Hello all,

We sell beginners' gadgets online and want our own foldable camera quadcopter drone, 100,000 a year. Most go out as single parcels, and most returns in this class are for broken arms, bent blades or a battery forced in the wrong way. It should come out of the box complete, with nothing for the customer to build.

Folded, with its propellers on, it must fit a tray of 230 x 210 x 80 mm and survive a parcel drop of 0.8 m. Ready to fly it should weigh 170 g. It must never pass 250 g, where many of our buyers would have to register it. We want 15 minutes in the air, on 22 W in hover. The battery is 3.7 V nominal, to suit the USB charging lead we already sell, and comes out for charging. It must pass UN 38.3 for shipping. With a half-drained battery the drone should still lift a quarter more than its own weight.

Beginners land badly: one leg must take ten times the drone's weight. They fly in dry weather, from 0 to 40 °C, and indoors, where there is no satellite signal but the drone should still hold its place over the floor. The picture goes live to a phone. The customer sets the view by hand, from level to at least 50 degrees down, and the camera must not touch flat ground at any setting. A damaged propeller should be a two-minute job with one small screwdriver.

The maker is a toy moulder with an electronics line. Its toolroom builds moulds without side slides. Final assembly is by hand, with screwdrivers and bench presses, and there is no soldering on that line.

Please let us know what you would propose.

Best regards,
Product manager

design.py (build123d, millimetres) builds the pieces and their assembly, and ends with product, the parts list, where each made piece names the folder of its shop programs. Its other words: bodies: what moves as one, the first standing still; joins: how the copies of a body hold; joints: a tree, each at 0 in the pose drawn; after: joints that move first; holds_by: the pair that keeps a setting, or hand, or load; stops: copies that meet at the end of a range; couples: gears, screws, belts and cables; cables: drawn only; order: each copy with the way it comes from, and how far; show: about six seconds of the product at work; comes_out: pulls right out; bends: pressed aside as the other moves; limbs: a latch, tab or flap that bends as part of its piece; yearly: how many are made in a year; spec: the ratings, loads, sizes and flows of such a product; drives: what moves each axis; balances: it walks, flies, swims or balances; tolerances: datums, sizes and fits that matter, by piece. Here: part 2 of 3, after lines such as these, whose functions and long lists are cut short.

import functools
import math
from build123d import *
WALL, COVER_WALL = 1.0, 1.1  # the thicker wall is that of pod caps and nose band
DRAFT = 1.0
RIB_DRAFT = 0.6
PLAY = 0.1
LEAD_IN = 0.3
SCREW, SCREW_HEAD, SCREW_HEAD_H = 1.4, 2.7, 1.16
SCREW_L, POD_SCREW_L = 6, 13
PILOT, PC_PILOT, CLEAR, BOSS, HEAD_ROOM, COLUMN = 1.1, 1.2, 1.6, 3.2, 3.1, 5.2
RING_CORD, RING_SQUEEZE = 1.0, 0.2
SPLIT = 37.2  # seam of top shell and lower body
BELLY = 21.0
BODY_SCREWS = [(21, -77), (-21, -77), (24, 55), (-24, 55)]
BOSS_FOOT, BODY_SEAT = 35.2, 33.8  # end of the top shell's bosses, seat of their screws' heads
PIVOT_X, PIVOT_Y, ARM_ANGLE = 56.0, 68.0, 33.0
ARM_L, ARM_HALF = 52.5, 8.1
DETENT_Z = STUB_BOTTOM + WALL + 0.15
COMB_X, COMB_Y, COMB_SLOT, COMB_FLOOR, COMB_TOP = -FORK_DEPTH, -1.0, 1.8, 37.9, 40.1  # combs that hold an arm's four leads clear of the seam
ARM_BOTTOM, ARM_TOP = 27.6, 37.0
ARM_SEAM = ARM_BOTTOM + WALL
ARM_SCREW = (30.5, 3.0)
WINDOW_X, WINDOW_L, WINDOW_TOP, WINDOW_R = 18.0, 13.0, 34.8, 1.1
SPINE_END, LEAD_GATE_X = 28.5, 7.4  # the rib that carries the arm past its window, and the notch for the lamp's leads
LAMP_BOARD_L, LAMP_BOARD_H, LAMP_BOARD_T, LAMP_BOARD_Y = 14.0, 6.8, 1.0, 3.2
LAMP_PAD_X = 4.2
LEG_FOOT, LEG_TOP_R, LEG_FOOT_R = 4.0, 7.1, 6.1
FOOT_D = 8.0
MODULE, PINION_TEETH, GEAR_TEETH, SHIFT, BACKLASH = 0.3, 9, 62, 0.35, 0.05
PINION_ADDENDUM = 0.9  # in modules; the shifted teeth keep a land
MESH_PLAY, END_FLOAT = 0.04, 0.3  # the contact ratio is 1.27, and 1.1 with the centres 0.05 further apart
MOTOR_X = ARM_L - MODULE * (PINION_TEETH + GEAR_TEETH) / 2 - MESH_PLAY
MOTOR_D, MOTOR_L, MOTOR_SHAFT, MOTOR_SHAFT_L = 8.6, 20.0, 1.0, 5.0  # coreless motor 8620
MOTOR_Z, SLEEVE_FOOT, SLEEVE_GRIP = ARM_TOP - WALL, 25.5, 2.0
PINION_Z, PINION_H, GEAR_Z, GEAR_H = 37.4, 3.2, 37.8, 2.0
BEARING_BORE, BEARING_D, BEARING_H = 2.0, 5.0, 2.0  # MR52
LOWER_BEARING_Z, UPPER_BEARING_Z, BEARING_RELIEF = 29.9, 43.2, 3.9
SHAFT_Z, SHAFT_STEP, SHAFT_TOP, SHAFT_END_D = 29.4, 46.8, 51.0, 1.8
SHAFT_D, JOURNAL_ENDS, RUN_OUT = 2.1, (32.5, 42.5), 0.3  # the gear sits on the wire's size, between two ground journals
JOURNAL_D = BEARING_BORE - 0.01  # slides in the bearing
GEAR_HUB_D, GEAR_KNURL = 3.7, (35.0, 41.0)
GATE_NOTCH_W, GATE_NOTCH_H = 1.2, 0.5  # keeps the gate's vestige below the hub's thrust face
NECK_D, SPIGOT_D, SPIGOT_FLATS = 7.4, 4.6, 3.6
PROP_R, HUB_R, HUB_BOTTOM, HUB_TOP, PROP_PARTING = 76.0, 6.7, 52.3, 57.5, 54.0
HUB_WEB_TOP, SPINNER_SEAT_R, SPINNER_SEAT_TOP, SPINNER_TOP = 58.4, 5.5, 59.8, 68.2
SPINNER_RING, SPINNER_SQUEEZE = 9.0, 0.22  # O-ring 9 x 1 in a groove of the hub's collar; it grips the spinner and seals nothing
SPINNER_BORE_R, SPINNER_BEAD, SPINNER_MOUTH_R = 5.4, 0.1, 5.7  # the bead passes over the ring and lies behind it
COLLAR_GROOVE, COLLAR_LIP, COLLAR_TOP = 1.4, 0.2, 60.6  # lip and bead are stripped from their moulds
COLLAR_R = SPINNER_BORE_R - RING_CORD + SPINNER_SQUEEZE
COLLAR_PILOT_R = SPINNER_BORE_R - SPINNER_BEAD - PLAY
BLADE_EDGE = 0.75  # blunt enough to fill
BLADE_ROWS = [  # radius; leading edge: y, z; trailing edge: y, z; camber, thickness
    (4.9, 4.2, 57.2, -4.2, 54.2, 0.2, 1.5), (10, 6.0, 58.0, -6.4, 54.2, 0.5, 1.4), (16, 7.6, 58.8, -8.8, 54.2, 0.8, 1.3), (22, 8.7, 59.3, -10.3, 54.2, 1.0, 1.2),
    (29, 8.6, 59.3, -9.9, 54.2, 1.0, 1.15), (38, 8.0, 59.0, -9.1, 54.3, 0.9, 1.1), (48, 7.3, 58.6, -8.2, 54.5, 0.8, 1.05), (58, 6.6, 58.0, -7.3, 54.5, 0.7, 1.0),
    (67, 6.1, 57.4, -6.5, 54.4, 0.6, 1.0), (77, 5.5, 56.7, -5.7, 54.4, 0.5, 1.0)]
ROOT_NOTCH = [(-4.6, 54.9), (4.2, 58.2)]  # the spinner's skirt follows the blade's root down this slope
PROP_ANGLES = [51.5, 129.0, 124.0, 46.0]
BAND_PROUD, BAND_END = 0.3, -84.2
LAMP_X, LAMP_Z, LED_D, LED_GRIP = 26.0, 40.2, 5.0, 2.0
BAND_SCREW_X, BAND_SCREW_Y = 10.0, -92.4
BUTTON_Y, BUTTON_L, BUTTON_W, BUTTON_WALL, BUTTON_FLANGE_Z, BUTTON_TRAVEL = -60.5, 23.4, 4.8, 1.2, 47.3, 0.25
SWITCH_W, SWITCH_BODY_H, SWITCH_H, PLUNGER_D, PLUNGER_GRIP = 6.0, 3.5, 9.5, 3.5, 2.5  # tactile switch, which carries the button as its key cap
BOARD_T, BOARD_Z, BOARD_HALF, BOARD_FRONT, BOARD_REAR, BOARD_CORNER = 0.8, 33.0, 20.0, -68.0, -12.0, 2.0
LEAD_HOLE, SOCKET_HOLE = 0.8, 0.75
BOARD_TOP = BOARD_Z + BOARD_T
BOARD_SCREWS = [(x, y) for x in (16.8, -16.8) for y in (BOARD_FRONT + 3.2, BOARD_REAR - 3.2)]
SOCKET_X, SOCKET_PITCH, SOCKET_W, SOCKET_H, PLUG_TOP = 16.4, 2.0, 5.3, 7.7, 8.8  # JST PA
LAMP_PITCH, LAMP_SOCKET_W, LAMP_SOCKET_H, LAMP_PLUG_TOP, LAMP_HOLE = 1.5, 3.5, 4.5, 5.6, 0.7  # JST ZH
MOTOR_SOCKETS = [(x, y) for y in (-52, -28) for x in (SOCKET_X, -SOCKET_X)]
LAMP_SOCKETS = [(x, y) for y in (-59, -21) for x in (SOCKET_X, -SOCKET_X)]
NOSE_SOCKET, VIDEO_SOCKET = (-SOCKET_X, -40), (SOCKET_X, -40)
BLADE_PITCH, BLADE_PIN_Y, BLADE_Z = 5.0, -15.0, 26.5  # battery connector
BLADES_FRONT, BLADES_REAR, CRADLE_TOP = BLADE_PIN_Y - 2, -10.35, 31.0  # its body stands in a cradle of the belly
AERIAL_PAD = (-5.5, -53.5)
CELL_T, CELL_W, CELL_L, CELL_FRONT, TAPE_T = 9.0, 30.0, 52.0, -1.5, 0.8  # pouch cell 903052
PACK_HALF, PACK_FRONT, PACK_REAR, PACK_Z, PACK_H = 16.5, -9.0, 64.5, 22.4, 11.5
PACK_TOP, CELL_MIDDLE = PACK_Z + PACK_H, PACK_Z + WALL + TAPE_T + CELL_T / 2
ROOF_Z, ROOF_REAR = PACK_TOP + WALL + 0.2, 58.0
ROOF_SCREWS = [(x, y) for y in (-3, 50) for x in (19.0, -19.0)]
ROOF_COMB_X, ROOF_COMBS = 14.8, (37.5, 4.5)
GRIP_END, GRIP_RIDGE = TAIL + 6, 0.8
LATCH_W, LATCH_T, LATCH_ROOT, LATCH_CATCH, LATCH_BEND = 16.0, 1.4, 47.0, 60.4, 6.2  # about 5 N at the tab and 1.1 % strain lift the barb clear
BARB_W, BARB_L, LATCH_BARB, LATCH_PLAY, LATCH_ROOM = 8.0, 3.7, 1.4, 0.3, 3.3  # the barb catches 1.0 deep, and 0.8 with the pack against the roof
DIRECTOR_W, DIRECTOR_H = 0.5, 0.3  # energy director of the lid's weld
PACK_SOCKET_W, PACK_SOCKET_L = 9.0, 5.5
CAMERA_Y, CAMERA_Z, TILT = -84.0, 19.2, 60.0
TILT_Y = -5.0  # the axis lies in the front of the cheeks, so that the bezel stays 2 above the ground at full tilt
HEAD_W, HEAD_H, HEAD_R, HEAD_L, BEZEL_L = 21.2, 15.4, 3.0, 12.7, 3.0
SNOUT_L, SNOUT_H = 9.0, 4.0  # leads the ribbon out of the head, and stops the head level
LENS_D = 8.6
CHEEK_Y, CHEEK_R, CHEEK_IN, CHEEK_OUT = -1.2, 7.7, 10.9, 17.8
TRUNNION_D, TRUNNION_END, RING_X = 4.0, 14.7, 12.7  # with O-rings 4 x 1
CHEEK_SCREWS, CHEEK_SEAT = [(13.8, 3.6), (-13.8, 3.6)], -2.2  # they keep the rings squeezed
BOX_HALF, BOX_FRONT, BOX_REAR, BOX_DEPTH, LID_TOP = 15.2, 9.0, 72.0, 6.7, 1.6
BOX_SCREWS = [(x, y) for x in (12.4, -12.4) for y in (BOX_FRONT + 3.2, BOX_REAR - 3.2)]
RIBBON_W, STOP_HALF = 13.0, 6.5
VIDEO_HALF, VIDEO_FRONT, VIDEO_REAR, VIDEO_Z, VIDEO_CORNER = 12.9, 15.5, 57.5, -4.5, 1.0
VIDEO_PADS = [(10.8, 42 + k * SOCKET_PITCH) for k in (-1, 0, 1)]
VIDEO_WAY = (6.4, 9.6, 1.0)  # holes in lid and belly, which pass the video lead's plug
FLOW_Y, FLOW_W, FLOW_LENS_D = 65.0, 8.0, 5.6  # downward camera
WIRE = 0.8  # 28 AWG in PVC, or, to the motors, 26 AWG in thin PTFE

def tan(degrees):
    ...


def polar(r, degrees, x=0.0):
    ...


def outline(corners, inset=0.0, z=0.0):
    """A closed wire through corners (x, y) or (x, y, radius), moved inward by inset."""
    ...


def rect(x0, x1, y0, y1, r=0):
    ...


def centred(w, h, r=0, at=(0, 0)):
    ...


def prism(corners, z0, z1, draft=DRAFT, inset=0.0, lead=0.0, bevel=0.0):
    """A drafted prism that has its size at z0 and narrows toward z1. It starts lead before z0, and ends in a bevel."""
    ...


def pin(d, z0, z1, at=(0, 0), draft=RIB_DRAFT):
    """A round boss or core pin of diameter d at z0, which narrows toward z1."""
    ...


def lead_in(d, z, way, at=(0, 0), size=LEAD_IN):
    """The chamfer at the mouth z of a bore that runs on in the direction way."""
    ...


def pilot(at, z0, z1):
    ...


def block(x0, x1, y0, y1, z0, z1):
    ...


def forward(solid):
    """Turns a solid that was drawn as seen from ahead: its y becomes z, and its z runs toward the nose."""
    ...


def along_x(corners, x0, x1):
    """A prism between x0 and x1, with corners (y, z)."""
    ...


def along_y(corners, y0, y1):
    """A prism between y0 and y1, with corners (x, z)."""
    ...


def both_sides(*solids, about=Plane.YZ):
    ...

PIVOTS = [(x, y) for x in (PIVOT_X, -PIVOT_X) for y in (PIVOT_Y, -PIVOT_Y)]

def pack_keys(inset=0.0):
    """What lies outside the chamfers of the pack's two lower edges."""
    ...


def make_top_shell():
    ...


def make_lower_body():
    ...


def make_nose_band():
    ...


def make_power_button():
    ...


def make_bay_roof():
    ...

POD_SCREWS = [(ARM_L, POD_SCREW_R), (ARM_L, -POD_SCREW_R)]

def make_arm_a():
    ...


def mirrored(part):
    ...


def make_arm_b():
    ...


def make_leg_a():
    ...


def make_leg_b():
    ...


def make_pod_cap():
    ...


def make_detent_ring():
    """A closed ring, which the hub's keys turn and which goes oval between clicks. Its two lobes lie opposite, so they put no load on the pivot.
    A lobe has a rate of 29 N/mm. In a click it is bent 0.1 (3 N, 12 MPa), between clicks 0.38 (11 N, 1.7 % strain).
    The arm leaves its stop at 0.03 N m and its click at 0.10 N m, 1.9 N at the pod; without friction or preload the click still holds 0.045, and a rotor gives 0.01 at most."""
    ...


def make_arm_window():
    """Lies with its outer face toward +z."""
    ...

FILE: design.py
def make_lamp_board():
    with BuildPart() as board:
        Box(LAMP_BOARD_L, LAMP_BOARD_H, LAMP_BOARD_T, align=(Align.CENTER, Align.CENTER, Align.MIN))
        with Locations((-LAMP_PAD_X, 0), (LAMP_PAD_X, 0)):
            Hole(LEAD_HOLE / 2)
    return board.part


def teeth(count, shift, addendum=1.0):
    """The outline of an involute spur gear of 20 degrees, with a tooth on +x."""
    pitch, involute = MODULE * count / 2, lambda r: math.tan(a := math.acos(min(base / r, 1))) - a
    base, root, tip = pitch * math.cos(math.radians(20)), pitch - MODULE * (1.25 - shift), pitch + MODULE * (addendum + shift)
    half = lambda r: math.degrees((MODULE * (math.pi / 2 + 2 * shift * tan(20)) - BACKLASH / 2) / (2 * pitch) + involute(pitch) - involute(r))
    radii, edges = [max(root, base), (max(root, base) * 0.6 + tip * 0.4), tip], []
    for k in range(count):
        middle = k * 360 / count
        up, down = ([polar(r, middle + way * half(r)) for r in radii] for way in (-1, 1))
        gap = [polar(root, middle + half(root)), polar(root, middle + 360 / count - half(root))]
        edges += [Edge.make_three_point_arc(*up), Edge.make_line(up[2], down[2]), Edge.make_three_point_arc(*down[::-1]), Edge.make_line(*gap)]
        if root < base:
            edges += [Edge.make_line(polar(root, middle - half(root)), up[0]), Edge.make_line(down[0], gap[0])]
    return Face(Wire(edges))


def make_pinion():
    with BuildPart() as pinion:
        extrude(teeth(PINION_TEETH, SHIFT, PINION_ADDENDUM), PINION_H, dir=(0, 0, 1))
        Hole((MOTOR_SHAFT - 0.04) / 2)  # on the motor's plain shaft; after creep it still carries five times the motor's 1.6 mN m
        add(lead_in(MOTOR_SHAFT, 0, 1, size=0.2), mode=Mode.SUBTRACT)
    return pinion.part


def make_main_gear():
    """Stands at its height in the pod."""
    web, rim_r, bottom, top = 0.9, MODULE * (GEAR_TEETH / 2 - 1.25 - SHIFT) - 0.9, LOWER_BEARING_Z + BEARING_H + END_FLOAT / 2, UPPER_BEARING_Z - END_FLOAT / 2
    with BuildPart() as gear:
        extrude(Pos(0, 0, GEAR_Z) * teeth(GEAR_TEETH, -SHIFT), GEAR_H, dir=(0, 0, 1))
        add([pin(2 * rim_r, GEAR_Z, GEAR_Z + (GEAR_H - web) / 2, draft=5), pin(2 * rim_r, GEAR_Z + GEAR_H, GEAR_Z + (GEAR_H + web) / 2, draft=5)], mode=Mode.SUBTRACT)
        add([pin(GEAR_HUB_D + 0.15, GEAR_Z + GEAR_H / 2, end) for end in (bottom, top)])
        with Locations((0, 0, GEAR_Z)):
            with PolarLocations(5, 5):
                Hole(1.7)
            Hole((SHAFT_D - 0.04) / 2)
        add(lead_in(BEARING_BORE, bottom, 1, size=0.2), mode=Mode.SUBTRACT)
        add(prism(rect(0, GEAR_HUB_D, -GATE_NOTCH_W / 2, GATE_NOTCH_W / 2), top - GATE_NOTCH_H, top + 1, -5), mode=Mode.SUBTRACT)
    return gear.part


def shaft_profile(journal=JOURNAL_D):
    r, seat, end, (lower, upper) = journal / 2, SHAFT_D / 2, SHAFT_END_D / 2, JOURNAL_ENDS
    return [(0, SHAFT_Z), (r - 0.2, SHAFT_Z), (r, SHAFT_Z + 0.3), (r, lower), (seat, lower + RUN_OUT), (seat, upper - RUN_OUT), (r, upper),
            (r, SHAFT_STEP - 0.25), (end, SHAFT_STEP), (end, SHAFT_TOP - 0.3), (end - 0.2, SHAFT_TOP), (0, SHAFT_TOP)]


def make_rotor_shaft():
    with BuildPart() as shaft:
        with BuildSketch(Plane.XZ):
            Polygon(*shaft_profile(), align=None)
        revolve(axis=Axis.Z)
    return shaft.part


def spigot(grow, top):
    """The flatted spigot that drives the propeller."""
    return pin(SPIGOT_D + grow, HUB_BOTTOM, top) & prism(centred(8, SPIGOT_FLATS + grow), HUB_BOTTOM, top, RIB_DRAFT)


def make_propeller_seat():
    top = HUB_WEB_TOP - WALL - PLAY
    with BuildPart() as seat:
        add(pin(NECK_D, HUB_BOTTOM, SHAFT_STEP, draft=DRAFT))
        add(spigot(0, top))
        add(pin(NECK_D - 1.9, SHAFT_STEP, HUB_BOTTOM - 2) - pin(SHAFT_END_D + 1.6, SHAFT_STEP, HUB_BOTTOM, draft=-RIB_DRAFT), mode=Mode.SUBTRACT)  # cored out
        add([pin(SHAFT_END_D - 0.04, SHAFT_STEP, SHAFT_TOP, draft=0), lead_in(SHAFT_END_D, SHAFT_STEP, 1, size=0.15), pilot((0, 0), top, HUB_WEB_TOP - SCREW_L - 0.6)], mode=Mode.SUBTRACT)
    return seat.part


def camber_line(row, lift=0.0, bulge=0.0, along=(0, 0.5, 1)):
    """Points across the blade at one row, from its trailing edge (0) to its leading edge (1)."""
    r, y1, z1, y0, z0, camber, _ = row
    return [Vector(r, y0 + (y1 - y0) * t, z0 + (z1 - z0) * t + lift + 4 * t * (1 - t) * (camber + bulge)) for t in along]


@functools.cache
def blade():
    wires = []
    for row in BLADE_ROWS:
        upper, lower = (Edge.make_spline(camber_line(row, way * BLADE_EDGE / 2, way * (row[6] - BLADE_EDGE) / 2), parameters=[0, 0.5, 1]) for way in (1, -1))
        wires.append(Wire([upper, Edge.make_line(upper @ 1, lower @ 1), lower, Edge.make_line(lower @ 0, upper @ 0)]))
    tip = [(0, -20), (PROP_R - 10, -12), (PROP_R - 0.3, -4.9, 3), (PROP_R + 0.2, 0, 30), (PROP_R - 0.3, 4.7, 3), (PROP_R - 10, 12), (0, 20)]
    return Solid.make_loft(wires) & prism(tip, 50, 62, 0)


def root_notches(inset=0.0):
    """Where the spinner's skirt comes down on the two blade roots."""
    (y0, z0), (y1, z1) = ROOT_NOTCH
    notch = Plane.YZ * prism([(y0, z0), (y1, z1), (y1, 62), (y0, 62)], 1, 9, 0, inset)
    return [notch, notch.rotate(Axis.Z, 180)]


def make_propeller_a():
    """Turns anticlockwise, seen from above."""
    seat = pin(2 * SPINNER_SEAT_R, HUB_TOP, COLLAR_TOP + 1, draft=0) + pin(2 * SPINNER_SEAT_R, HUB_TOP, PROP_PARTING, draft=-DRAFT)
    lip_r, lip_z = COLLAR_R + COLLAR_LIP, HUB_WEB_TOP + COLLAR_GROOVE
    with BuildPart() as propeller:
        with BuildSketch(Plane.XZ):
            Polygon((0, HUB_BOTTOM), (HUB_R - 0.6, HUB_BOTTOM), (HUB_R + 0.06, PROP_PARTING - 0.2), (HUB_R, HUB_TOP), (COLLAR_PILOT_R, HUB_TOP), (COLLAR_PILOT_R, HUB_WEB_TOP), (lip_r, HUB_WEB_TOP),
                    (COLLAR_R, HUB_WEB_TOP + 0.3), (COLLAR_R, lip_z - 0.1), (lip_r, lip_z + 0.15), (lip_r, COLLAR_TOP - LEAD_IN), (lip_r - LEAD_IN, COLLAR_TOP), (COLLAR_R - 1.2, COLLAR_TOP), (COLLAR_R - 1.25, HUB_WEB_TOP), (0, HUB_WEB_TOP), align=None)
        revolve(axis=Axis.Z)
        add([blade(), blade().rotate(Axis.Z, 180)])
        add([(notch & pin(2 * HUB_R + 0.3, PROP_PARTING, 62, draft=0)) - seat for notch in root_notches()], mode=Mode.SUBTRACT)
        # socket of the spigot, the screw's hole, and the hub cored out
        web = HUB_WEB_TOP - WALL
        add([spigot(0.1, web), pin(CLEAR, web, HUB_WEB_TOP, draft=0)], mode=Mode.SUBTRACT)
        add(pin(2 * (SPINNER_SEAT_R - WALL) + 0.2, HUB_BOTTOM, web - 0.6, draft=DRAFT) - pin(SPIGOT_D + 2.1, HUB_BOTTOM, web, draft=-DRAFT), mode=Mode.SUBTRACT)
    return propeller.part


def make_propeller_b():
    return mirrored(make_propeller_a())


def ogive(r, top, foot):
    """The spinner's dome, or the room in it."""
    rise, straight = top - SPINNER_SEAT_TOP, Edge.make_line((r, 0, foot), (r, 0, SPINNER_SEAT_TOP - 1))
    dome = Edge.make_bezier((r, 0, SPINNER_SEAT_TOP - 1), (r - 0.1, 0, SPINNER_SEAT_TOP + 0.4 * rise), (0.5 * r, 0, top), (0, 0, top))
    return Solid.revolve(Face(Wire([straight, dome, Edge.make_line((0, 0, top), (0, 0, foot)), Edge.make_line((0, 0, foot), (r, 0, foot))])), 360, Axis.Z)


def make_spinner_a():
    with BuildPart() as spinner:
        add(ogive(HUB_R, SPINNER_TOP, HUB_TOP))
        add([pin(2 * HUB_R, PROP_PARTING, HUB_TOP, draft=0) & notch for notch in root_notches(PLAY)])
        # the room, the bead, and a mouth that is wider than the fitted ring
        bead, foot = SPINNER_BORE_R - SPINNER_BEAD, PROP_PARTING - 1
        add(ogive(SPINNER_BORE_R, SPINNER_TOP - WALL, HUB_WEB_TOP + 0.2), mode=Mode.SUBTRACT)
        with BuildSketch(Plane.XZ):
            Polygon((0, foot), (SPINNER_MOUTH_R + 0.08, foot), (SPINNER_MOUTH_R, HUB_TOP), (bead, HUB_TOP + 0.6), (bead, HUB_WEB_TOP - 0.05), (SPINNER_BORE_R, HUB_WEB_TOP + 0.2), (0, HUB_WEB_TOP + 0.2), align=None)
        revolve(axis=Axis.Z, mode=Mode.SUBTRACT)
    return spinner.part


def make_spinner_b():
    return mirrored(make_spinner_a())


def head_outline():
    return centred(HEAD_W, HEAD_H, HEAD_R)


def trunnion(d, x0, x1):
    return Solid.make_cylinder(d / 2, x1 - x0, Plane.YZ.offset(x0))


def make_camera_head():
    rear = [outline(centred(HEAD_W - narrower, high, HEAD_R), z=-back) for back, narrower, high in ((0, 0, HEAD_H), (2, 0.1, 14.7), (4, 0.3, 13), (6, 0.8, 9))]
    with BuildPart() as head:
        add(forward(prism(head_outline(), 0, HEAD_L, RIB_DRAFT)))
        add(forward(Solid.make_loft(rear)))
        add(both_sides(trunnion(TRUNNION_D, HEAD_W / 2 - 1, TRUNNION_END)))
        add(forward(prism(centred(RIBBON_W + 2.4, SNOUT_H, 0.5), -SNOUT_L, -5, -DRAFT)))
        # the room, and the ribbon's slot
        add(forward(prism(head_outline(), HEAD_L, -1.5, RIB_DRAFT, inset=1.2)), mode=Mode.SUBTRACT)
        add(forward(Solid.make_loft([outline(head_outline(), 1.45, -1.5), outline(centred(17, 8, 1.5), z=-5)], ruled=True)), mode=Mode.SUBTRACT)
        add(forward(prism(centred(RIBBON_W, 1.4), -5.5, -SNOUT_L - 1, -DRAFT, lead=1.5)), mode=Mode.SUBTRACT)
    return head.part


def make_camera_bezel():
    face, inset = HEAD_L + BEZEL_L, HEAD_L * tan(RIB_DRAFT)
    with BuildPart() as bezel:
        add(forward(prism(head_outline(), HEAD_L, face, 3, inset, bevel=0.6)))
        add(forward(prism(head_outline(), HEAD_L, HEAD_L - 2, inset=1.25)))  # spigot
        add(forward(prism(centred(16.2, 10.8, 4.2), face, face - 0.7, 25)), mode=Mode.SUBTRACT)
        add(forward(prism(head_outline(), HEAD_L - 2, face - 1.8, inset=2.35) - prism(centred(LENS_D + 2.2, HEAD_H), HEAD_L - 1, face, -DRAFT)), mode=Mode.SUBTRACT)
        add(forward(pin(LENS_D + 0.1, HEAD_L - 2, face, draft=0)), mode=Mode.SUBTRACT)
    return bezel.part


def cheek(way):
    """One half of a round cheek, above (1) or below (-1) the tilt axis."""
    step = CHEEK_OUT - 1.2
    barrel = trunnion(2 * CHEEK_R, CHEEK_IN - 1, step + 1) & prism(rect(CHEEK_IN, step, -9, 9), 0, way * 9, RIB_DRAFT)
    disc = trunnion(2 * CHEEK_R - 1.8, step - 1, CHEEK_OUT + 1) & prism(rect(step - 1, CHEEK_OUT, -9, 9), 0, way * 9, DRAFT)
    barrel, disc = (part & Solid.make_cone(r + 9, r - 1, 10, Plane.YZ.offset(x - 9.5)) for part, r, x in ((barrel, CHEEK_R, step), (disc, CHEEK_R - 0.9, CHEEK_OUT)))  # chamfers
    return Pos(0, CHEEK_Y) * barrel.fuse(disc)


def cheek_hollows(way):
    """A cheek's pockets, its half bore and the groove of its O-ring."""
    screw, axis = CHEEK_SCREWS[0][1], Pos(0, TILT_Y)
    pocket = Pos(0, CHEEK_Y) * trunnion(2 * (CHEEK_R - WALL), CHEEK_IN, CHEEK_OUT) & prism(rect(CHEEK_IN + 1.1, CHEEK_OUT - 2.2, -9, 9), 0, way * 9, RIB_DRAFT, lead=1)
    pocket -= [prism(land, 0, way * 9, -RIB_DRAFT, lead=2) for land in (rect(CHEEK_IN, RING_X + 1.6, -10, TILT_Y + 3.8), rect(CHEEK_IN, CHEEK_OUT, screw - 2.4, 9))]
    return both_sides(*pocket.solids(), axis * trunnion(TRUNNION_D + 0.25, CHEEK_IN - 1, TRUNNION_END + 0.25), axis * trunnion(TRUNNION_D + 2 * (RING_CORD - RING_SQUEEZE), RING_X - 0.7, RING_X + 0.7))


def box_outline():
    return rect(-BOX_HALF, BOX_HALF, BOX_FRONT, BOX_REAR, 2.5)


def ribbon_notch():
    return prism(centred(RIBBON_W + 1, 3, at=(0, BOX_FRONT + 0.5)), VIDEO_Z + 1, 2, -DRAFT)


def make_camera_box():
    floor = -BOX_DEPTH + WALL
    stop = lambda z: TILT_Y + (HEAD_H / 2 + z * math.cos(math.radians(TILT))) / math.sin(math.radians(TILT))  # the tilted head's underside at height z
    with BuildPart() as box:
        add(prism(box_outline(), 0, -BOX_DEPTH, bevel=0.6))
        add(both_sides(cheek(-1), prism(rect(CHEEK_IN + 0.2, BOX_HALF - 0.3, CHEEK_Y + CHEEK_R - 2.5, BOX_FRONT + 3), 0, -4.5)))
        # both stops of the head: a tongue for the full tilt, and on it a rib under the snout
        add(along_x([(stop(-BOX_DEPTH), -BOX_DEPTH), (BOX_FRONT + 1, -BOX_DEPTH), (BOX_FRONT + 1, -3.8), (BOX_FRONT - 0.8, -3.8), (stop(-5.2), -5.2)], -STOP_HALF, STOP_HALF))
        add(prism(centred(2 * STOP_HALF - 2, 1.1, at=(0, TILT_Y + SNOUT_L - 0.6)), -SNOUT_H / 2 - 0.03, -6, -DRAFT))
        # the inside
        add(prism(box_outline(), 0, floor, inset=WALL, lead=1).cut(*(pin(COLUMN - 0.4, 0, -BOX_DEPTH, at, -DRAFT) for at in BOX_SCREWS)), mode=Mode.SUBTRACT)
        add([*cheek_hollows(-1), ribbon_notch()], mode=Mode.SUBTRACT)
        add(both_sides(block(7, 8, VIDEO_FRONT + 1, VIDEO_REAR - 1, floor - 0.5, VIDEO_Z - 0.05)))
        add(prism(centred(FLOW_W + 2.1, FLOW_W + 2.1, at=(0, FLOW_Y)), floor, floor + 1.2) - block(-FLOW_W / 2 - PLAY, FLOW_W / 2 + PLAY, FLOW_Y - FLOW_W / 2 - PLAY, FLOW_Y + FLOW_W / 2 + PLAY, floor - 1, 0))
        add(pin(FLOW_LENS_D + 0.2, -BOX_DEPTH, floor, (0, FLOW_Y), 0), mode=Mode.SUBTRACT)
        for at in BOX_SCREWS:
            add([pin(HEAD_ROOM - 0.2, -WALL, -BOX_DEPTH - 1, at, -RIB_DRAFT), pin(CLEAR, -WALL, 1, at, 0)], mode=Mode.SUBTRACT)
        add([pin(HEAD_ROOM - 0.2, CHEEK_SEAT, -CHEEK_R - 1, at, -DRAFT) + pin(CLEAR, CHEEK_SEAT, 1, at, 0) for at in CHEEK_SCREWS], mode=Mode.SUBTRACT)
        add([prism(centred(9, 1.6, 0.8, (0, y)), -BOX_DEPTH, floor, 0) for y in range(22, 55, 5)], mode=Mode.SUBTRACT)
    return box.part


def make_camera_lid():
    with BuildPart() as lid:
        add(prism(box_outline(), 0, WALL))
        add(both_sides(cheek(1), prism(rect(CHEEK_IN + 0.2, BOX_HALF - 0.3, CHEEK_Y + CHEEK_R - 1.5, BOX_FRONT + 3), 0, 2.2) - pin(COLUMN, WALL, 4, BOX_SCREWS[0], -DRAFT)))
        # pads, lips, vents and the way of the video lead
        add([*cheek_hollows(1), *(pilot(at, 0, CHEEK_SEAT + SCREW_L + 0.5) for at in CHEEK_SCREWS)], mode=Mode.SUBTRACT)
        add([pin(BOSS + 0.6, WALL, LID_TOP, at) for at in BOX_SCREWS])
        add(both_sides(block(BOX_HALF - WALL - 1.0, BOX_HALF - WALL - PLAY, BOX_FRONT + 5.8, BOX_FRONT + 20, -1, 0), block(BOX_HALF - WALL - 1.0, BOX_HALF - WALL - PLAY, BOX_REAR - 20, BOX_REAR - 5.8, -1, 0)))
        with Locations(*BOX_SCREWS):
            Hole(CLEAR / 2)
        with BuildSketch():
            with Locations((-1, 41)):
                with GridLocations(4.2, 11, 4, 4):
                    SlotOverall(8.5, 2.2, rotation=90)
            with Locations(VIDEO_PADS[1]):
                RectangleRounded(*VIDEO_WAY)
        extrude(amount=WALL, mode=Mode.SUBTRACT)
    return lid.part


def socket_pins(at, ways, pitch=SOCKET_PITCH):
    """Pin 1 first; the sockets on the left are turned half round."""
    return [(at[0], at[1] + (k - (ways - 1) / 2) * pitch * (-1 if at[0] > 0 else 1)) for k in range(ways)]


def make_flight_board():
    with BuildPart() as board:
        with BuildSketch():
            with Locations((0, (BOARD_FRONT + BOARD_REAR) / 2)):
                RectangleRounded(2 * BOARD_HALF, BOARD_REAR - BOARD_FRONT, BOARD_CORNER)
        extrude(amount=BOARD_T)
        with Locations(*BOARD_SCREWS, (-BLADE_PITCH / 2, BLADE_PIN_Y), (BLADE_PITCH / 2, BLADE_PIN_Y)):
            Hole(CLEAR / 2)
        with Locations(*[p for at in MOTOR_SOCKETS for p in socket_pins(at, 2)], *socket_pins(NOSE_SOCKET, 4), *socket_pins(VIDEO_SOCKET, 3), AERIAL_PAD):
            Hole(SOCKET_HOLE / 2)
        with Locations(*[p for at in LAMP_SOCKETS for p in socket_pins(at, 2, LAMP_PITCH)]):
            Hole(LAMP_HOLE / 2)
    return board.part


def make_video_board():
    with BuildPart() as board:
        with BuildSketch():
            with Locations((0, (VIDEO_FRONT + VIDEO_REAR) / 2)):
                RectangleRounded(2 * VIDEO_HALF, VIDEO_REAR - VIDEO_FRONT, VIDEO_CORNER)
        extrude(amount=BOARD_T)
        with Locations(*VIDEO_PADS):
            Hole(LEAD_HOLE / 2)
    return board.part


def pack_outline():
    return rect(-PACK_HALF, PACK_HALF, PACK_FRONT, PACK_REAR - 1.3, 1.5)


def pack_notches():
    """The case is open at the front for its socket, and at the rear, where the lid closes it over the latch."""
    floor = PACK_Z + WALL
    return [prism(centred(PACK_SOCKET_W + 0.1, 4, at=(0, PACK_FRONT)), floor, PACK_TOP + 2, -RIB_DRAFT), prism(centred(LATCH_W + 2, 8, at=(0, PACK_REAR)), floor, PACK_TOP + 2, -RIB_DRAFT)]


def pack_room(wall):
    return prism(pack_outline(), PACK_TOP, PACK_Z + wall, RIB_DRAFT, inset=wall, lead=1).cut(*pack_keys(wall))


def make_battery_case():
    floor, tongue = PACK_Z + WALL, PACK_Z + LATCH_T
    with BuildPart() as case:
        add(prism(pack_outline(), PACK_TOP, PACK_Z, RIB_DRAFT, bevel=0.4).cut(*pack_keys()))
        add([pack_room(WALL), *pack_notches()], mode=Mode.SUBTRACT)
        add(both_sides(prism(rect(1.5, 4, PACK_FRONT + PACK_SOCKET_L + 0.05, PACK_FRONT + PACK_SOCKET_L + 1.3), floor, floor + 3)))  # back up the socket
        # latch: a tongue of the thickened floor, with a barb and a ridged thumb tab
        add(along_x([(LATCH_ROOT - 6, floor), (LATCH_ROOT - 4, tongue), (LATCH_ROOT + 4, tongue), (LATCH_ROOT + 6, floor)], -LATCH_W / 2 - 3.5, LATCH_W / 2 + 3.5))
        add(both_sides(block(LATCH_W / 2, LATCH_W / 2 + 1, LATCH_ROOT, PACK_REAR, PACK_Z - 1, tongue)), mode=Mode.SUBTRACT)
        add(block(-LATCH_W / 2, LATCH_W / 2, LATCH_ROOT, GRIP_END, PACK_Z, tongue))
        add(along_x([(LATCH_CATCH - BARB_L, PACK_Z), (LATCH_CATCH - 0.5, PACK_Z - LATCH_BARB), (LATCH_CATCH, PACK_Z - LATCH_BARB), (LATCH_CATCH, PACK_Z)], -BARB_W / 2, BARB_W / 2))
        add([block(-LATCH_W / 2, LATCH_W / 2, GRIP_END - back - WALL, GRIP_END - back, PACK_Z - high, PACK_Z) for back, high in ((0, 1.5 * GRIP_RIDGE), (2.2, GRIP_RIDGE / 2))])
    return case.part

def make_battery_lid():
    top, front, half = PACK_TOP + WALL, PACK_REAR - 1.25, PACK_HALF - 0.3
    with BuildPart() as lid:
        add(prism(rect(-PACK_HALF, PACK_HALF, PACK_FRONT, PACK_REAR - 0.6, 1.5), PACK_TOP, top))
        chamfer(lid.edges().group_by(Axis.Z)[-1].sort_by(Axis.Y)[0], LEAD_IN)
        # a hood, which fills the tail's opening and guards the latch's tab; its ridges and the tab are pinched to draw the pack out
        hood = [(-half, front), (half, front), (half, GRIP_END, 2), (-half, GRIP_END, 2)]
        add([prism(hood, PACK_TOP, top), prism(hood, PACK_TOP, PACK_Z + 0.3, RIB_DRAFT), prism(rect(-half, half, front, PACK_REAR), PACK_TOP, SPLIT - 0.3, RIB_DRAFT)])
        add(prism(rect(1.15 - half, half - 1.15, front - 2, GRIP_END - 1.15, 0.9), PACK_TOP, PACK_Z, -0.55), mode=Mode.SUBTRACT)
        add(prism(rect(-LATCH_W / 2 - 0.5, LATCH_W / 2 + 0.5, PACK_REAR, GRIP_END + 1), PACK_Z + LATCH_T + LATCH_ROOM, PACK_Z, -DRAFT), mode=Mode.SUBTRACT)
        add([prism(centred(2 * half - 5, WALL, at=(0, GRIP_END - back)), top, top + high) for back, high in ((0.6, 1.5 * GRIP_RIDGE), (2.7, GRIP_RIDGE / 2))])
        # lips that locate it for ultrasonic welding, and the energy directors
        inner = PACK_HALF - WALL - 0.05
        add(both_sides(*(block(inner - 0.9, inner, y0, y1, PACK_TOP - 1, PACK_TOP) for y0, y1 in ((PACK_FRONT + 1.6, CELL_FRONT - 1), (CELL_FRONT + CELL_L + 1, PACK_REAR - 3)))))
        add(energy_directors())
    return lid.part


def energy_directors():
    """Ridges under the lid, over the middle of the case's walls. They are drawn as moulded, and melt into the weld."""
    ridge = lambda at: [(at - DIRECTOR_W / 2, PACK_TOP), (at + DIRECTOR_W / 2, PACK_TOP), (at, PACK_TOP - DIRECTOR_H)]
    front, rear = PACK_FRONT + WALL / 2, PACK_REAR - 1.3 - WALL / 2
    return both_sides(along_y(ridge(PACK_HALF - WALL / 2), front + 1, rear - 1), along_x(ridge(front), PACK_SOCKET_W / 2 + 1, PACK_HALF - 1.5), along_x(ridge(rear), LATCH_W / 2 + 2, PACK_HALF - 1.5))


# Bought parts


def make_screw(length):
    r, head = SCREW / 2, SCREW_HEAD / 2
    with BuildPart() as screw:
        with BuildSketch(Plane.XZ):
            Polygon((0, -length), (0.15, -length), (r, 1.12 - length), (r, 0), (head, 0), (head, 0.67), (0.95, SCREW_HEAD_H), (0, SCREW_HEAD_H), align=None)
        revolve(axis=Axis.Z)
        with Locations((0, 0, SCREW_HEAD_H)):
            Box(1.5, 0.35, 1.2, mode=Mode.SUBTRACT)
            Box(0.35, 1.5, 1.2, mode=Mode.SUBTRACT)
    return screw.part


def make_motor_can():
    with BuildPart() as can:
        with Locations((0, 0, -MOTOR_L / 2)):
            Cylinder(MOTOR_D / 2, MOTOR_L)
        fillet(can.edges().group_by(Axis.Z)[-1], 0.4)
        with Locations((0, 0, 0.2)):
            Cylinder(1.5, 0.6)
        with Locations((0, 0, -MOTOR_L)):
            Cylinder(MOTOR_D / 2 - 0.5, 0.8, mode=Mode.SUBTRACT)
        with Locations((0, 0, 0.5)):
            Hole(MOTOR_SHAFT / 2 + 0.03, MOTOR_L - 1.5)
    return can.part


def make_motor_shaft():
    with BuildPart() as shaft:
        with Locations((0, 0, MOTOR_SHAFT_L)):
            Cylinder(MOTOR_SHAFT / 2, MOTOR_SHAFT_L + MOTOR_L - 3, align=(Align.CENTER, Align.CENTER, Align.MAX))
        chamfer(shaft.edges().group_by(Axis.Z)[-1], 0.1)
    return shaft.part


def make_bearing_ring(bore, d):
    with BuildPart() as ring:
        Cylinder(d / 2, BEARING_H, align=(Align.CENTER, Align.CENTER, Align.MIN))
        Hole(bore / 2)
    return ring.part


def make_bearing_outer():
    with BuildPart() as ring:
        add(make_bearing_ring(3.0, BEARING_D))
        add([pin(BEARING_RELIEF + 0.2, 0, 0.2, draft=0), pin(BEARING_RELIEF + 0.2, BEARING_H, BEARING_H - 0.2, draft=0)], mode=Mode.SUBTRACT)
    return ring.part


def make_foot():
    with BuildPart() as foot:
        Cone(FOOT_D / 2 - 0.55, FOOT_D / 2, LEG_FOOT, align=(Align.CENTER, Align.CENTER, Align.MAX))
        fillet(foot.edges().sort_by(Axis.Z)[0], 0.6)
    return foot.part


def make_led():
    with BuildPart() as led:
        Cylinder(2.9, 1, align=(Align.CENTER, Align.CENTER, Align.MIN))
        Cylinder(LED_D / 2, 6.1, align=(Align.CENTER, Align.CENTER, Align.MIN))
        with Locations((0, 0, 6.1)):
            Sphere(LED_D / 2)
        with Locations((-1.27, 0, -2), (1.27, 0, -2)):
            Box(0.5, 0.5, 4)
    return led.part


def make_o_ring(bore):
    with BuildPart() as ring:
        Torus((bore + RING_CORD) / 2, RING_CORD / 2)
    return ring.part


def make_nose_camera():
    """Looks along +z; its holder's shoulder lies on z = 0."""
    with BuildPart() as camera:
        Cylinder(LENS_D / 2, 3.5, align=(Align.CENTER, Align.CENTER, Align.MIN))
        Box(9.6, 9.6, 4.2, align=(Align.CENTER, Align.CENTER, Align.MAX))
        add(pin(LENS_D - 1.6, 3.5, 2.8, draft=65), mode=Mode.SUBTRACT)
        with Locations((0, 0, 0.9)):
            Sphere(2.4)
    return camera.part


def make_flow_camera():
    with BuildPart() as camera:
        Box(FLOW_W, FLOW_W, 3.4, align=(Align.CENTER, Align.CENTER, Align.MIN))
        Cylinder(FLOW_LENS_D / 2, 0.9, align=(Align.CENTER, Align.CENTER, Align.MAX))
        add(pin(3, -0.9, -0.5, draft=60), mode=Mode.SUBTRACT)
    return camera.part


def make_switch_body():
    with BuildPart() as body:
        Box(SWITCH_W, SWITCH_W, SWITCH_BODY_H, align=(Align.CENTER, Align.CENTER, Align.MIN))
        with Locations((0, 0, SWITCH_BODY_H)):
            Hole(PLUNGER_D / 2 + PLAY, 0.8 + BUTTON_TRAVEL)
        with Locations((0, 0, 0.15)):
            with GridLocations(7.5, 4.5, 2, 2):
                Box(1.5, 0.7, 0.3)
    return body.part


def make_switch_button():
    with BuildPart() as button:
        with Locations((0, 0, SWITCH_H)):
            Cylinder(PLUNGER_D / 2, SWITCH_H - SWITCH_BODY_H + 0.8, align=(Align.CENTER, Align.CENTER, Align.MAX))
    return button.part


def make_socket(ways, pitch=SOCKET_PITCH, wide=SOCKET_W, high=SOCKET_H):
    """JST PA or ZH header; the slot in one side keys its plug."""
    end, half = (ways + 1) * pitch / 2, wide / 2
    with BuildPart() as socket:
        Box(wide, 2 * end, high, align=(Align.CENTER, Align.CENTER, Align.MIN))
        add([block(0.55 - half, half - 0.55, 0.5 - end, end - 0.5, 1.7, high), block(0, wide, pitch - end, end - pitch, 1.7, high)], mode=Mode.SUBTRACT)
        with Locations(*[(x, y, -1) for x, y in socket_pins((0, 0), ways, pitch)]):
            Box(0.5, 0.5, 3)
    return socket.part


def make_plug(ways, pitch=SOCKET_PITCH, wide=SOCKET_W, top=PLUG_TOP):
    end, half = (ways + 1) * pitch / 2, wide / 2
    with BuildPart() as plug:
        add([block(0.53 - half, half - 0.53, 0.52 - end, end - 0.52, 1.7, top), block(0, half, pitch + PLAY - end, end - pitch - PLAY, 2.5, top), block(-half, half, -end, end, top - 1, top)])
        with Locations(*[(x, y, top) for x, y in socket_pins((0, 0), ways, pitch)]):
            Box(0.8 * pitch, 0.7 * pitch, 2, mode=Mode.SUBTRACT)
    return plug.part


def make_battery_plug():
    """Two blades, soldered under the flight board."""
    with BuildPart() as plug:
        add(block(-PACK_SOCKET_W / 2, PACK_SOCKET_W / 2, BLADES_FRONT, BLADES_REAR, BLADE_Z - 2.5, BOARD_Z))
        add(both_sides(block(BLADE_PITCH / 2 - 0.3, BLADE_PITCH / 2 + 0.3, BLADE_PIN_Y, PACK_FRONT + 4, BLADE_Z - 1.5, BLADE_Z + 1.5), pin(1.5, BLADE_Z, BOARD_TOP + 1, (BLADE_PITCH / 2, BLADE_PIN_Y), 0)))
    return plug.part


def make_battery_socket():
    half, floor = PACK_SOCKET_W / 2, PACK_Z + WALL
    with BuildPart() as socket:
        add([block(-half, half, PACK_FRONT + 0.1, PACK_FRONT + PACK_SOCKET_L, floor, PACK_TOP - 0.05), block(-half - 1, half + 1, PACK_FRONT + 1.15, PACK_FRONT + 2.2, floor, PACK_TOP - 0.05)])
        add(both_sides(block(BLADE_PITCH / 2 - 0.32, BLADE_PITCH / 2 + 0.32, PACK_FRONT, PACK_FRONT + 4.5, BLADE_Z - 1.8, BLADE_Z + 1.8)), mode=Mode.SUBTRACT)
    return socket.part


def make_cell():
    """With its protection board under tape at the front."""
    with BuildPart() as cell:
        add(block(-CELL_W / 2, CELL_W / 2, 4, CELL_L, 0, CELL_T))
        fillet(cell.edges().filter_by(Axis.Y), 2.5)
        add(block(-CELL_W / 2 + 1, CELL_W / 2 - 1, 0, 4, CELL_T / 2 - 1.8, CELL_T / 2 + 1.8))
    return cell.part


def make_cell_tape():
    with BuildPart() as tape:
        Box(20, 36, TAPE_T, align=(Align.CENTER, Align.MIN, Align.MIN))
    return tape.part


# The four corners, in the order of their copies: name, side in x and y, and the hand of their mouldings
CORNERS = [("front left", 1, -1, "B"), ("front right", -1, -1, "A"), ("rear left", 1, 1, "A"), ("rear right", -1, 1, "B")]
HEADINGS = [math.degrees(math.atan2(sy * tan(ARM_ANGLE), sx)) for _, sx, sy, _ in CORNERS]
ARMS = [Pos(sx * PIVOT_X, sy * PIVOT_Y) * Rot(0, 0, heading) for (_, sx, sy, _), heading in zip(CORNERS, HEADINGS)]
HANDS = [1 if hand == "A" else -1 for *_, hand in CORNERS]
ROTORS = [arm * Pos(ARM_L, 0) for arm in ARMS]
MOTORS = [arm * Pos(MOTOR_X, 0) for arm in ARMS]
PROPS = [Pos(rotor.position) * Rot(0, 0, angle) for rotor, angle in zip(ROTORS, PROP_ANGLES)]
CAMERA = Pos(0, CAMERA_Y, CAMERA_Z)
HEAD = CAMERA * Pos(0, TILT_Y)
UPWARD, AHEAD = Rot(180, 0, 0), Rot(90, 0, 0)


def of_hand(places, hand):
    return [place for place, h in zip(places, HANDS) if h == hand]


def in_arm_side(y, z):
    """Places, in all four arms, what faces the lamp's side."""
    return [arm * Pos(WINDOW_X, hand * y, z) * Rot(0, 0, 90 + 90 * hand) * AHEAD for arm, hand in zip(ARMS, HANDS)]


def on_board(*places):
    return [Pos(x, y, BOARD_TOP) * Rot(0, 0, 180 * (x > 0)) for x, y in places]


LAMP_BOARDS = in_arm_side(LAMP_BOARD_Y, ARM_SEAM + LAMP_BOARD_H / 2 + 0.05)


if __name__ == "__main__":
    arm_a, leg_a, propeller_a, spinner_a = make_arm_a(), make_leg_a(), make_propeller_a(), make_spinner_a()
    arm_b, leg_b, propeller_b, spinner_b = make_arm_b(), make_leg_b(), make_propeller_b(), make_spinner_b()
    cap, detent, window, lamp_board, foot = make_pod_cap(), make_detent_ring(), make_arm_window(), make_lamp_board(), make_foot()
    can, motor_shaft, pinion, gear, shaft, seat = make_motor_can(), make_motor_shaft(), make_pinion(), make_main_gear(), make_rotor_shaft(), make_propeller_seat()
    outer, inner = make_bearing_outer(), make_bearing_ring(BEARING_BORE, 2.9)
    screw, pod_screw, led, ring, socket, plug = make_screw(SCREW_L), make_screw(POD_SCREW_L), make_led(), make_o_ring(TRUNNION_D), make_socket(2), make_plug(2)
    lamp_socket, lamp_plug = make_socket(2, LAMP_PITCH, LAMP_SOCKET_W, LAMP_SOCKET_H), make_plug(2, LAMP_PITCH, LAMP_SOCKET_W, LAMP_PLUG_TOP)
    spinner_ring = make_o_ring(SPINNER_RING)
    bearings = [rotor * Pos(0, 0, z) for z in (LOWER_BEARING_Z, UPPER_BEARING_Z) for rotor in ROTORS]
    at_nose, at_video = on_board(NOSE_SOCKET, VIDEO_SOCKET)
    assembly = Compound(children=[
        make_lower_body(),  # Lower body-1
        make_top_shell(),  # Top shell-1
        make_nose_band(),  # Nose band-1
        *[Pos(x, BAND_END + 1, LAMP_Z) * AHEAD * led for x in (LAMP_X, -LAMP_X)],  # Nose lamp
        make_power_button(),  # Power button-1
        make_bay_roof(),  # Bay roof-1
        Pos(0, 0, BOARD_Z) * make_flight_board(),  # Flight board-1
        Pos(0, BUTTON_Y, BOARD_TOP) * make_switch_body(),  # Power switch-1
        Pos(0, BUTTON_Y, BOARD_TOP) * make_switch_button(),  # Switch plunger-1
        make_battery_plug(),  # Battery plug-1
        *[place * socket for place in on_board(*MOTOR_SOCKETS)],  # Motor socket
        *[place * plug for place in on_board(*MOTOR_SOCKETS)],  # Motor plug
        *[place * lamp_socket for place in on_board(*LAMP_SOCKETS)],  # Lamp socket
        *[place * lamp_plug for place in on_board(*LAMP_SOCKETS)],  # Lamp plug
        at_nose * make_socket(4),  # Socket-1
        at_nose * make_plug(4),  # Plug-1
        at_video * make_socket(3),  # Video socket-1
        at_video * make_plug(3),  # Video plug-1
        *[place * arm_a for place in of_hand(ARMS, 1)],  # Arm A
        *[place * arm_b for place in of_hand(ARMS, -1)],  # Arm B
        *[place * leg_a for place in of_hand(ARMS, 1)],  # Leg A
        *[place * leg_b for place in of_hand(ARMS, -1)],  # Leg B
        *[place * cap for place in ROTORS],  # Pod cap
        *[place * Pos(0, 0, DETENT_Z) * detent for place in ARMS],  # Detent ring
        *[place * window for place in in_arm_side(ARM_HALF - WALL - 0.15, (ARM_SEAM + WINDOW_TOP) / 2)],  # Arm window
        *[place * lamp_board for place in LAMP_BOARDS],  # Lamp board
        *[place * Pos(0, 0, LEG_FOOT) * foot for place in MOTORS],  # Foot
        *[place * Pos(0, 0, MOTOR_Z) * can for place in MOTORS],  # Motor
        *[place * Pos(0, 0, MOTOR_Z) * motor_shaft for place in MOTORS],  # Motor shaft
        *[place * Pos(0, 0, PINION_Z) * Rot(0, 0, 180) * pinion for place in MOTORS],  # Pinion
        *[place * gear for place in ROTORS],  # Main gear
        *[place * shaft for place in ROTORS],  # Rotor shaft
        *[place * outer for place in bearings],  # Bearing outer ring
        *[place * inner for place in bearings],  # Bearing inner ring
        *[place * seat for place in PROPS],  # Propeller seat
        *[place * propeller_a for place in of_hand(PROPS, 1)],  # Propeller A
        *[place * propeller_b for place in of_hand(PROPS, -1)],  # Propeller B
        *[place * Pos(0, 0, HUB_WEB_TOP + COLLAR_GROOVE / 2) * spinner_ring for place in PROPS],  # Spinner ring
        *[place * spinner_a for place in of_hand(PROPS, 1)],  # Spinner A
        *[place * spinner_b for place in of_hand(PROPS, -1)],  # Spinner B
        CAMERA * make_camera_box(),  # Camera box-1
        CAMERA * make_camera_lid(),  # Camera lid-1
        HEAD * make_camera_head(),  # Camera head-1
        HEAD * make_camera_bezel(),  # Camera bezel-1
        HEAD * Pos(0, 1 - HEAD_L, 0) * AHEAD * make_nose_camera(),  # Nose camera-1
        *[HEAD * Pos(x, 0, 0) * Rot(0, 90, 0) * ring for x in (RING_X, -RING_X)],  # Friction ring
        CAMERA * Pos(0, 0, VIDEO_Z) * make_video_board(),  # Video board-1
        CAMERA * Pos(0, FLOW_Y, WALL - BOX_DEPTH) * make_flow_camera(),  # Flow camera-1
        make_battery_case(),  # Battery case-1
        make_battery_lid(),  # Battery lid-1
        make_battery_socket(),  # Battery socket-1
        Pos(0, CELL_FRONT + 6, PACK_Z + WALL) * make_cell_tape(),  # Cell tape-1
        Pos(0, CELL_FRONT, PACK_Z + WALL + TAPE_T) * make_cell(),  # Cell-1
        *[Pos(*at, BODY_SEAT) * UPWARD * screw for at in PIVOTS + BODY_SCREWS],  # Body screw
        *[Pos(*at, BOARD_TOP) * screw for at in BOARD_SCREWS],  # Board screw
        *[Pos(*at, ROOF_Z + WALL) * screw for at in ROOF_SCREWS],  # Roof screw
        *[Pos(x, BAND_SCREW_Y + 1, LAMP_Z) * Rot(-90, 0, 0) * screw for x in (BAND_SCREW_X, -BAND_SCREW_X)],  # Band screw
        *[CAMERA * Pos(*at, -WALL) * UPWARD * screw for at in BOX_SCREWS],  # Camera screw
        *[CAMERA * Pos(*at, CHEEK_SEAT) * UPWARD * screw for at in CHEEK_SCREWS],  # Cheek screw
        *[arm * Pos(ARM_SCREW[0], hand * ARM_SCREW[1], ARM_BOTTOM) * UPWARD * screw for arm, hand in zip(ARMS, HANDS)],  # Leg screw
        *[arm * Pos(*at, ARM_BOTTOM) * UPWARD * pod_screw for arm in ARMS for at in POD_SCREWS],  # Pod screw
        *[place * Pos(0, 0, HUB_WEB_TOP) * screw for place in PROPS],  # Propeller screw
    ])


def spot(place, *point):
    return [round(v, 2) for v in (place * Pos(*point)).position]


def wire(finish, *points, d=WIRE):
    """A lead through points (body, place, position, direction); position and direction are given in the place's frame."""
    return {"d": d, "finish": finish, "through": [[body, spot(place, *at), [round(v, 3) for v in (Vector(spot(place, *way)) - place.position).normalized()]] for body, place, at, way in points]}


HERE = Location()
UP, DOWN = (0, 0, 1), (0, 0, -1)
PLUG_Z = BOARD_TOP + PLUG_TOP - 1  # a lead's end in its plug
ARCH_R, ARCH_Z = 3.2, PLUG_Z + 4.4  # its bend above the plug


def into_plug(pin_at, way, lower=0.0):
    (x, y), (dx, dy), arch = pin_at, way, ARCH_Z - lower
    return [("body", HERE, (x - ARCH_R * dx, y - ARCH_R * dy, arch), (dx, dy, 0)), ("body", HERE, (x, y, arch - ARCH_R), DOWN), ("body", HERE, (x, y, PLUG_Z - lower), DOWN)]


def arm_leads(k):
    """Two motor leads and two lamp leads, plus first: along the arm, up through its eye, through the stub's comb, to their plugs."""
    (name, sx, sy, _), hand, leads = CORNERS[k], HANDS[k], []
    arm = lambda x, y, z, way, body=f"{name} arm": (body, ARMS[k], (x, hand * y, z), (way[0], hand * way[1], way[2]))
    finishes = [*(f"{colour} ptfe" for colour in (("red", "blue") if hand > 0 else ("white", "black"))), "orange pvc", "yellow pvc"]
    for n, (finish, pin_at) in enumerate(zip(finishes, [*socket_pins(MOTOR_SOCKETS[k], 2), *socket_pins(LAMP_SOCKETS[k], 2, LAMP_PITCH)])):
        side, lower = 0.45 - 0.9 * (n % 2), 0.9 * (n // 2)
        high = COMB_FLOOR + 1.4 - lower
        if lower:
            pad = LAMP_PAD_X * (1 - 2 * (n % 2))  # on the board itself, where the plus pad lies at +x in either hand
            outer = hand * pad < 0
            start = [(f"{name} arm", LAMP_BOARDS[k], (pad, 0, 0), (0.8 * hand, 0, -1)), arm(11, 1.3, ARM_SEAM + 1.9 - 1.1 * outer, (-1, 0, -0.3)),
                     arm(LEAD_GATE_X + 0.45 - 0.9 * outer, -0.3, ARM_SEAM + 0.5, (-0.3, -1, 0)), arm(3.2, -5.0 - 0.9 * (not outer), 31.8, (-1, -0.3, 0.6))]
        else:
            foot = MOTOR_Z - MOTOR_L
            start = [arm(MOTOR_X + 0.6, 4 * side, foot + 0.4, DOWN), arm(MOTOR_X - 2.1, 2 * side, foot - 2.7, (-1, -0.4 * side, 0)), arm(MOTOR_X - 4.8, side, foot, UP), arm(MOTOR_X - 4.8, side, 30, UP),
                     arm(MOTOR_X - 8, side - 0.8, 33.3, (-1, -0.4, 0)), arm(22, side - 5.1, 33.3, (-1, 0, 0)), arm(5.5, side - 5.6, 33.3, (-1, 0, 0))]
        hinge = [arm(-0.4 - 1.3 * lower, side - 5.65 + 0.2 * lower, 36.3, (-1, 0.15, 1.1)), arm(-12, side - 2.5, high, (-1, 0.2, 0), "body"), arm(COMB_X, COMB_Y + side, high, (-1, 0, 0), "body")]
        drop = (PLUG_TOP - LAMP_PLUG_TOP) * bool(lower)
        if sy < 0:
            inside = [("body", HERE, (sx * 26, (pin_at[1] + MOTOR_SOCKETS[k][1]) / 2 - 2 * lower, 42 - drop / 2), (-sx, -0.6 * lower, 0.8 - 0.5 * lower)), *into_plug(pin_at, (-sx, 0), drop)]
        else:
            inside = [("body", HERE, (sx * (ROOF_COMB_X - side), y, high), (0, -1, 0)) for y in ROOF_COMBS] + into_plug(pin_at, (0, -1), drop)
        leads.append(wire(finish, *start, *hinge, *inside))
    return leads


def nose_leads():
    leads = []
    for n, pin_at in enumerate(socket_pins(NOSE_SOCKET, 4)):
        sx, side = (1 if n > 1 else -1), 1 - 2 * (n % 2)
        start = [("body", HERE, (sx * LAMP_X + 1.27 * side, BAND_END + 5, LAMP_Z), (0, 1, 0)), ("body", HERE, (sx * 20 + 0.6 * side, -69, 41), (-sx, 0.8, 0))]
        across = ("body", HERE, (3 + side, pin_at[1] - 5, 43), (-1, 1, 0.1)) if sx > 0 else ("body", HERE, (-8 + 0.5 * side, -52, 43), (0, 1, 0.1))
        leads.append(wire("white pvc" if n % 2 else "red pvc", *start, across, *into_plug(pin_at, (-1, 0))))
    return leads


def video_leads():
    leads = []
    for colour, (x, y), (pad_x, pad_y) in zip(("red", "black", "yellow"), socket_pins(VIDEO_SOCKET, 3)[::-1], VIDEO_PADS):
        down = x + 2 * ARCH_R
        points = [((pad_x, pad_y + CAMERA_Y, CAMERA_Z + VIDEO_Z + BOARD_T), UP), ((pad_x, pad_y + CAMERA_Y, BELLY + 1), UP), (((pad_x + down) / 2, y - 1, 27), (1, 0.2, 0.2)), ((down, y, BOARD_Z), UP), ((down, y, ARCH_Z - ARCH_R), UP)]
        leads.append(wire(f"{colour} pvc", *(("body", HERE, *p) for p in points), *into_plug((x, y), (-1, 0))))
    return leads


def copies(name, *numbers):
    return [f"{name}-{n}" for n in numbers]


def handed(name, k):
    """The copy of a left- or right-handed piece at corner k."""
    return f"{name} {CORNERS[k][3]}-{1 + k // 2}"


def put(names, way=None, travel=30):
    return {"put": [names] if isinstance(names, str) else names, **({"from": list(way), "travel": travel} if way else {})}


def arm_steps(k):
    """The spindle is pressed together on the bench, with the shaft's foot on the anvil, so that no force goes through a bearing.
    Motor and lamp board come with their plugs on; their leads are laid in through the slit of the eye before the leg closes the arm."""
    n, name = k + 1, CORNERS[k][0]
    return [
        {"group": f"{name} motor", "steps": [put([f"Motor-{n}", f"Motor shaft-{n}"]), put(f"Pinion-{n}", UP, 8)]},
        {"group": f"{name} cap", "steps": [put(f"Pod cap-{n}"), put([f"Bearing outer ring-{n + 4}", f"Bearing inner ring-{n + 4}"], DOWN, 12)]},
        {"group": f"{name} spindle", "steps": [put(f"Rotor shaft-{n}"), put(f"Main gear-{n}", DOWN, 16), put(f"@{name} cap", UP, 18), put(f"Propeller seat-{n}", UP, 8)]},
        {"group": f"{name} arm", "steps": [
            put(handed("Arm", k)), put([f"Bearing outer ring-{n}", f"Bearing inner ring-{n}"], UP, 12), put(f"@{name} motor", DOWN, 20),
            put([f"Arm window-{n}", f"Lamp board-{n}"], DOWN, 24), put(handed("Leg", k), DOWN, 20), put(f"Leg screw-{n}", DOWN, 34),
            put(f"@{name} spindle", UP, 15), put(copies("Pod screw", 2 * n - 1, 2 * n), DOWN, 42), put(f"Foot-{n}", DOWN, 5)]}]


def stowed(k, heading):
    """The turn of rotor k that lays its blades along a heading."""
    return round((HANDS[k] * (heading - PROP_ANGLES[k])) % 180, 1)


def rotors(turn):
    return {f"{name} rotor": turn(k) for k, (name, *_) in enumerate(CORNERS)}


def folds(angle):
    return {f"{name} fold": angle for name, *_ in CORNERS}


def made(folder, material, finish, **more):
    return {"folder": folder, "material": material, "finish": finish, **more}


def bought(name, material, finish, grams):
    return {"bought": name, "material": material, "finish": finish, "grams": grams}


BLACK, GREY, BLADE_GREY = "#1d1d1f plastic", "#77797c paint", "#6f7072 plastic"
MOTOR = "coreless motor 8.6 x 20, shaft 1, 3.7 V, 59000 rpm"
BEARING = "ball bearing MR52, 2 x 5 x 2"
SWITCH = "tactile switch 6 x 6 x 9.5, surface mount, 1.6 N"
FOUR = (1, 2, 3, 4)
SOCKETS = [*copies("Motor socket", *FOUR), *copies("Lamp socket", *FOUR), "Socket-1", "Video socket-1"]
PLUGS = [*copies("Motor plug", *FOUR), *copies("Lamp plug", *FOUR), "Plug-1", "Video plug-1"]

product = {
    "name": "K106 folding camera quadcopter",
    "yearly": 100000,
    "pieces": {
        "Lower body": made("lower_body", "ABS", "#2a2a2c plastic"),
        "Top shell": made("top_shell", "ABS", GREY),
        "Nose band": made("nose_band", "PC", "#121214 plastic"),
        "Power button": made("power_button", "PC", "white plastic"),
        "Bay roof": made("bay_roof", "ABS", BLACK),
        "Flight board": made("flight_board", "FR4", "blue"),
        "Arm A": made("arm_a", "ABS", "#3a3a3c plastic"),
        "Arm B": made("arm_b", "ABS", "#3a3a3c plastic"),
        "Leg A": made("leg_a", "ABS", BLACK),
        "Leg B": made("leg_b", "ABS", BLACK),
        "Pod cap": made("pod_cap", "ABS", BLACK),
        "Detent ring": made("detent_ring", "acetal (POM)", "white plastic", flexible=True),
        "Arm window": made("arm_window", "PC", "white plastic"),
        "Lamp board": made("lamp_board", "FR4", "white"),
        "Pinion": made("pinion", "PA6", "white plastic"),
        "Main gear": made("main_gear", "acetal (POM)", "white plastic"),
        "Rotor shaft": made("rotor_shaft", "stainless steel 304", "steel"),
        "Propeller seat": made("propeller_seat", "acetal (POM)", BLACK),
        "Propeller A": made("propeller_a", "PP", BLADE_GREY),
        "Propeller B": made("propeller_b", "PP", BLADE_GREY),
        "Spinner A": made("spinner_a", "ABS", "chrome"),
        "Spinner B": made("spinner_b", "ABS", "chrome"),
        "Camera box": made("camera_box", "ABS", BLACK),
        "Camera lid": made("camera_lid", "ABS", BLACK),
        "Camera head": made("camera_head", "ABS", GREY),
        "Camera bezel": made("camera_bezel", "ABS", "#e8e8e8 plastic"),
        "Video board": made("video_board", "FR4", "black"),
        "Battery case": made("battery_case", "ABS", BLACK),
        "Battery lid": made("battery_lid", "ABS", BLACK),
        "Motor": bought(MOTOR, "steel, nickel plated", "nickel", 5.0),
        "Motor shaft": bought(MOTOR, "stainless steel", "steel", 0.18),
        "Bearing outer ring": bought(BEARING, "bearing steel", "steel", 0.11),
        "Bearing inner ring": bought(BEARING, "bearing steel", "steel", 0.04),
        "Foot": {"bought": "FOOT 8x4", "finish": "black rubber"},
        "Nose lamp": {"bought": "LED 5", "finish": "#b8b8b8 plastic"},
        "Friction ring": {"bought": f"ORING {TRUNNION_D:g}x{RING_CORD:g}"},
        "Spinner ring": {"bought": f"ORING {SPINNER_RING:g}x{RING_CORD:g}"},
        "Nose camera": bought("camera module 2 MP, DVP, 24-way ribbon, 2.8 V 0.15 W", "plastic and glass", "#0c0e10 plastic", 0.8),
        "Flow camera": bought("camera module VGA, SPI, 10-way ribbon, 2.8 V 0.06 W", "plastic and glass", "black plastic", 0.3),
        "Power switch": bought(SWITCH, "pa6", "black plastic", 0.25),
        "Switch plunger": bought(SWITCH, "pom", "grey plastic", 0.025),
        "Socket": bought("header JST B04B-PASK, 4 ways, 3 A", "pa6", "white plastic", 0.26),
        "Plug": bought("plug JST PAP-04V-S, 4 ways, 3 A", "pa6", "white plastic", 0.2),
        "Motor socket": bought("header JST B02B-PASK, 2 ways, 3 A", "pa6", "white plastic", 0.15),
        "Motor plug": bought("plug JST PAP-02V-S, 2 ways, 3 A", "pa6", "white plastic", 0.11),
        "Lamp socket": bought("header JST B2B-ZR, 2 ways, 1 A", "pa6", "white plastic", 0.06),
        "Lamp plug": bought("plug JST ZHR-2, 2 ways, 1 A", "pa6", "white plastic", 0.04),
        "Video socket": bought("header JST B03B-PASK, 3 ways, 3 A", "pa6", "white plastic", 0.2),
        "Video plug": bought("plug JST PAP-03V-S, 3 ways, 3 A", "pa6", "white plastic", 0.16),
        "Battery plug": bought("battery blade connector, male, 2 poles, pitch 5, 15 A", "pa6 and brass", "black plastic", 0.8),
        "Battery socket": bought("battery blade connector, female, 2 poles, pitch 5, 15 A", "pa6 and phosphor bronze", "black plastic", 0.7),
        "Cell": bought("lithium polymer pouch cell 903052, 3.7 V, 1800 mAh, 20 C, with protection board and thermistor", "foil pouch, lithium polymer", "silver foil", 28.5),
        "Cell tape": bought("double-sided foam tape 20 x 36 x 0.8", "foam", "white foam", 0.08),
        **{name: {"bought": f"TAPPING {SCREW}x{SCREW_L}"} for name in ("Body screw", "Board screw", "Roof screw", "Band screw", "Camera screw", "Cheek screw", "Leg screw", "Propeller screw")},
        "Pod screw": {"bought": f"TAPPING {SCREW}x{POD_SCREW_L}"}},
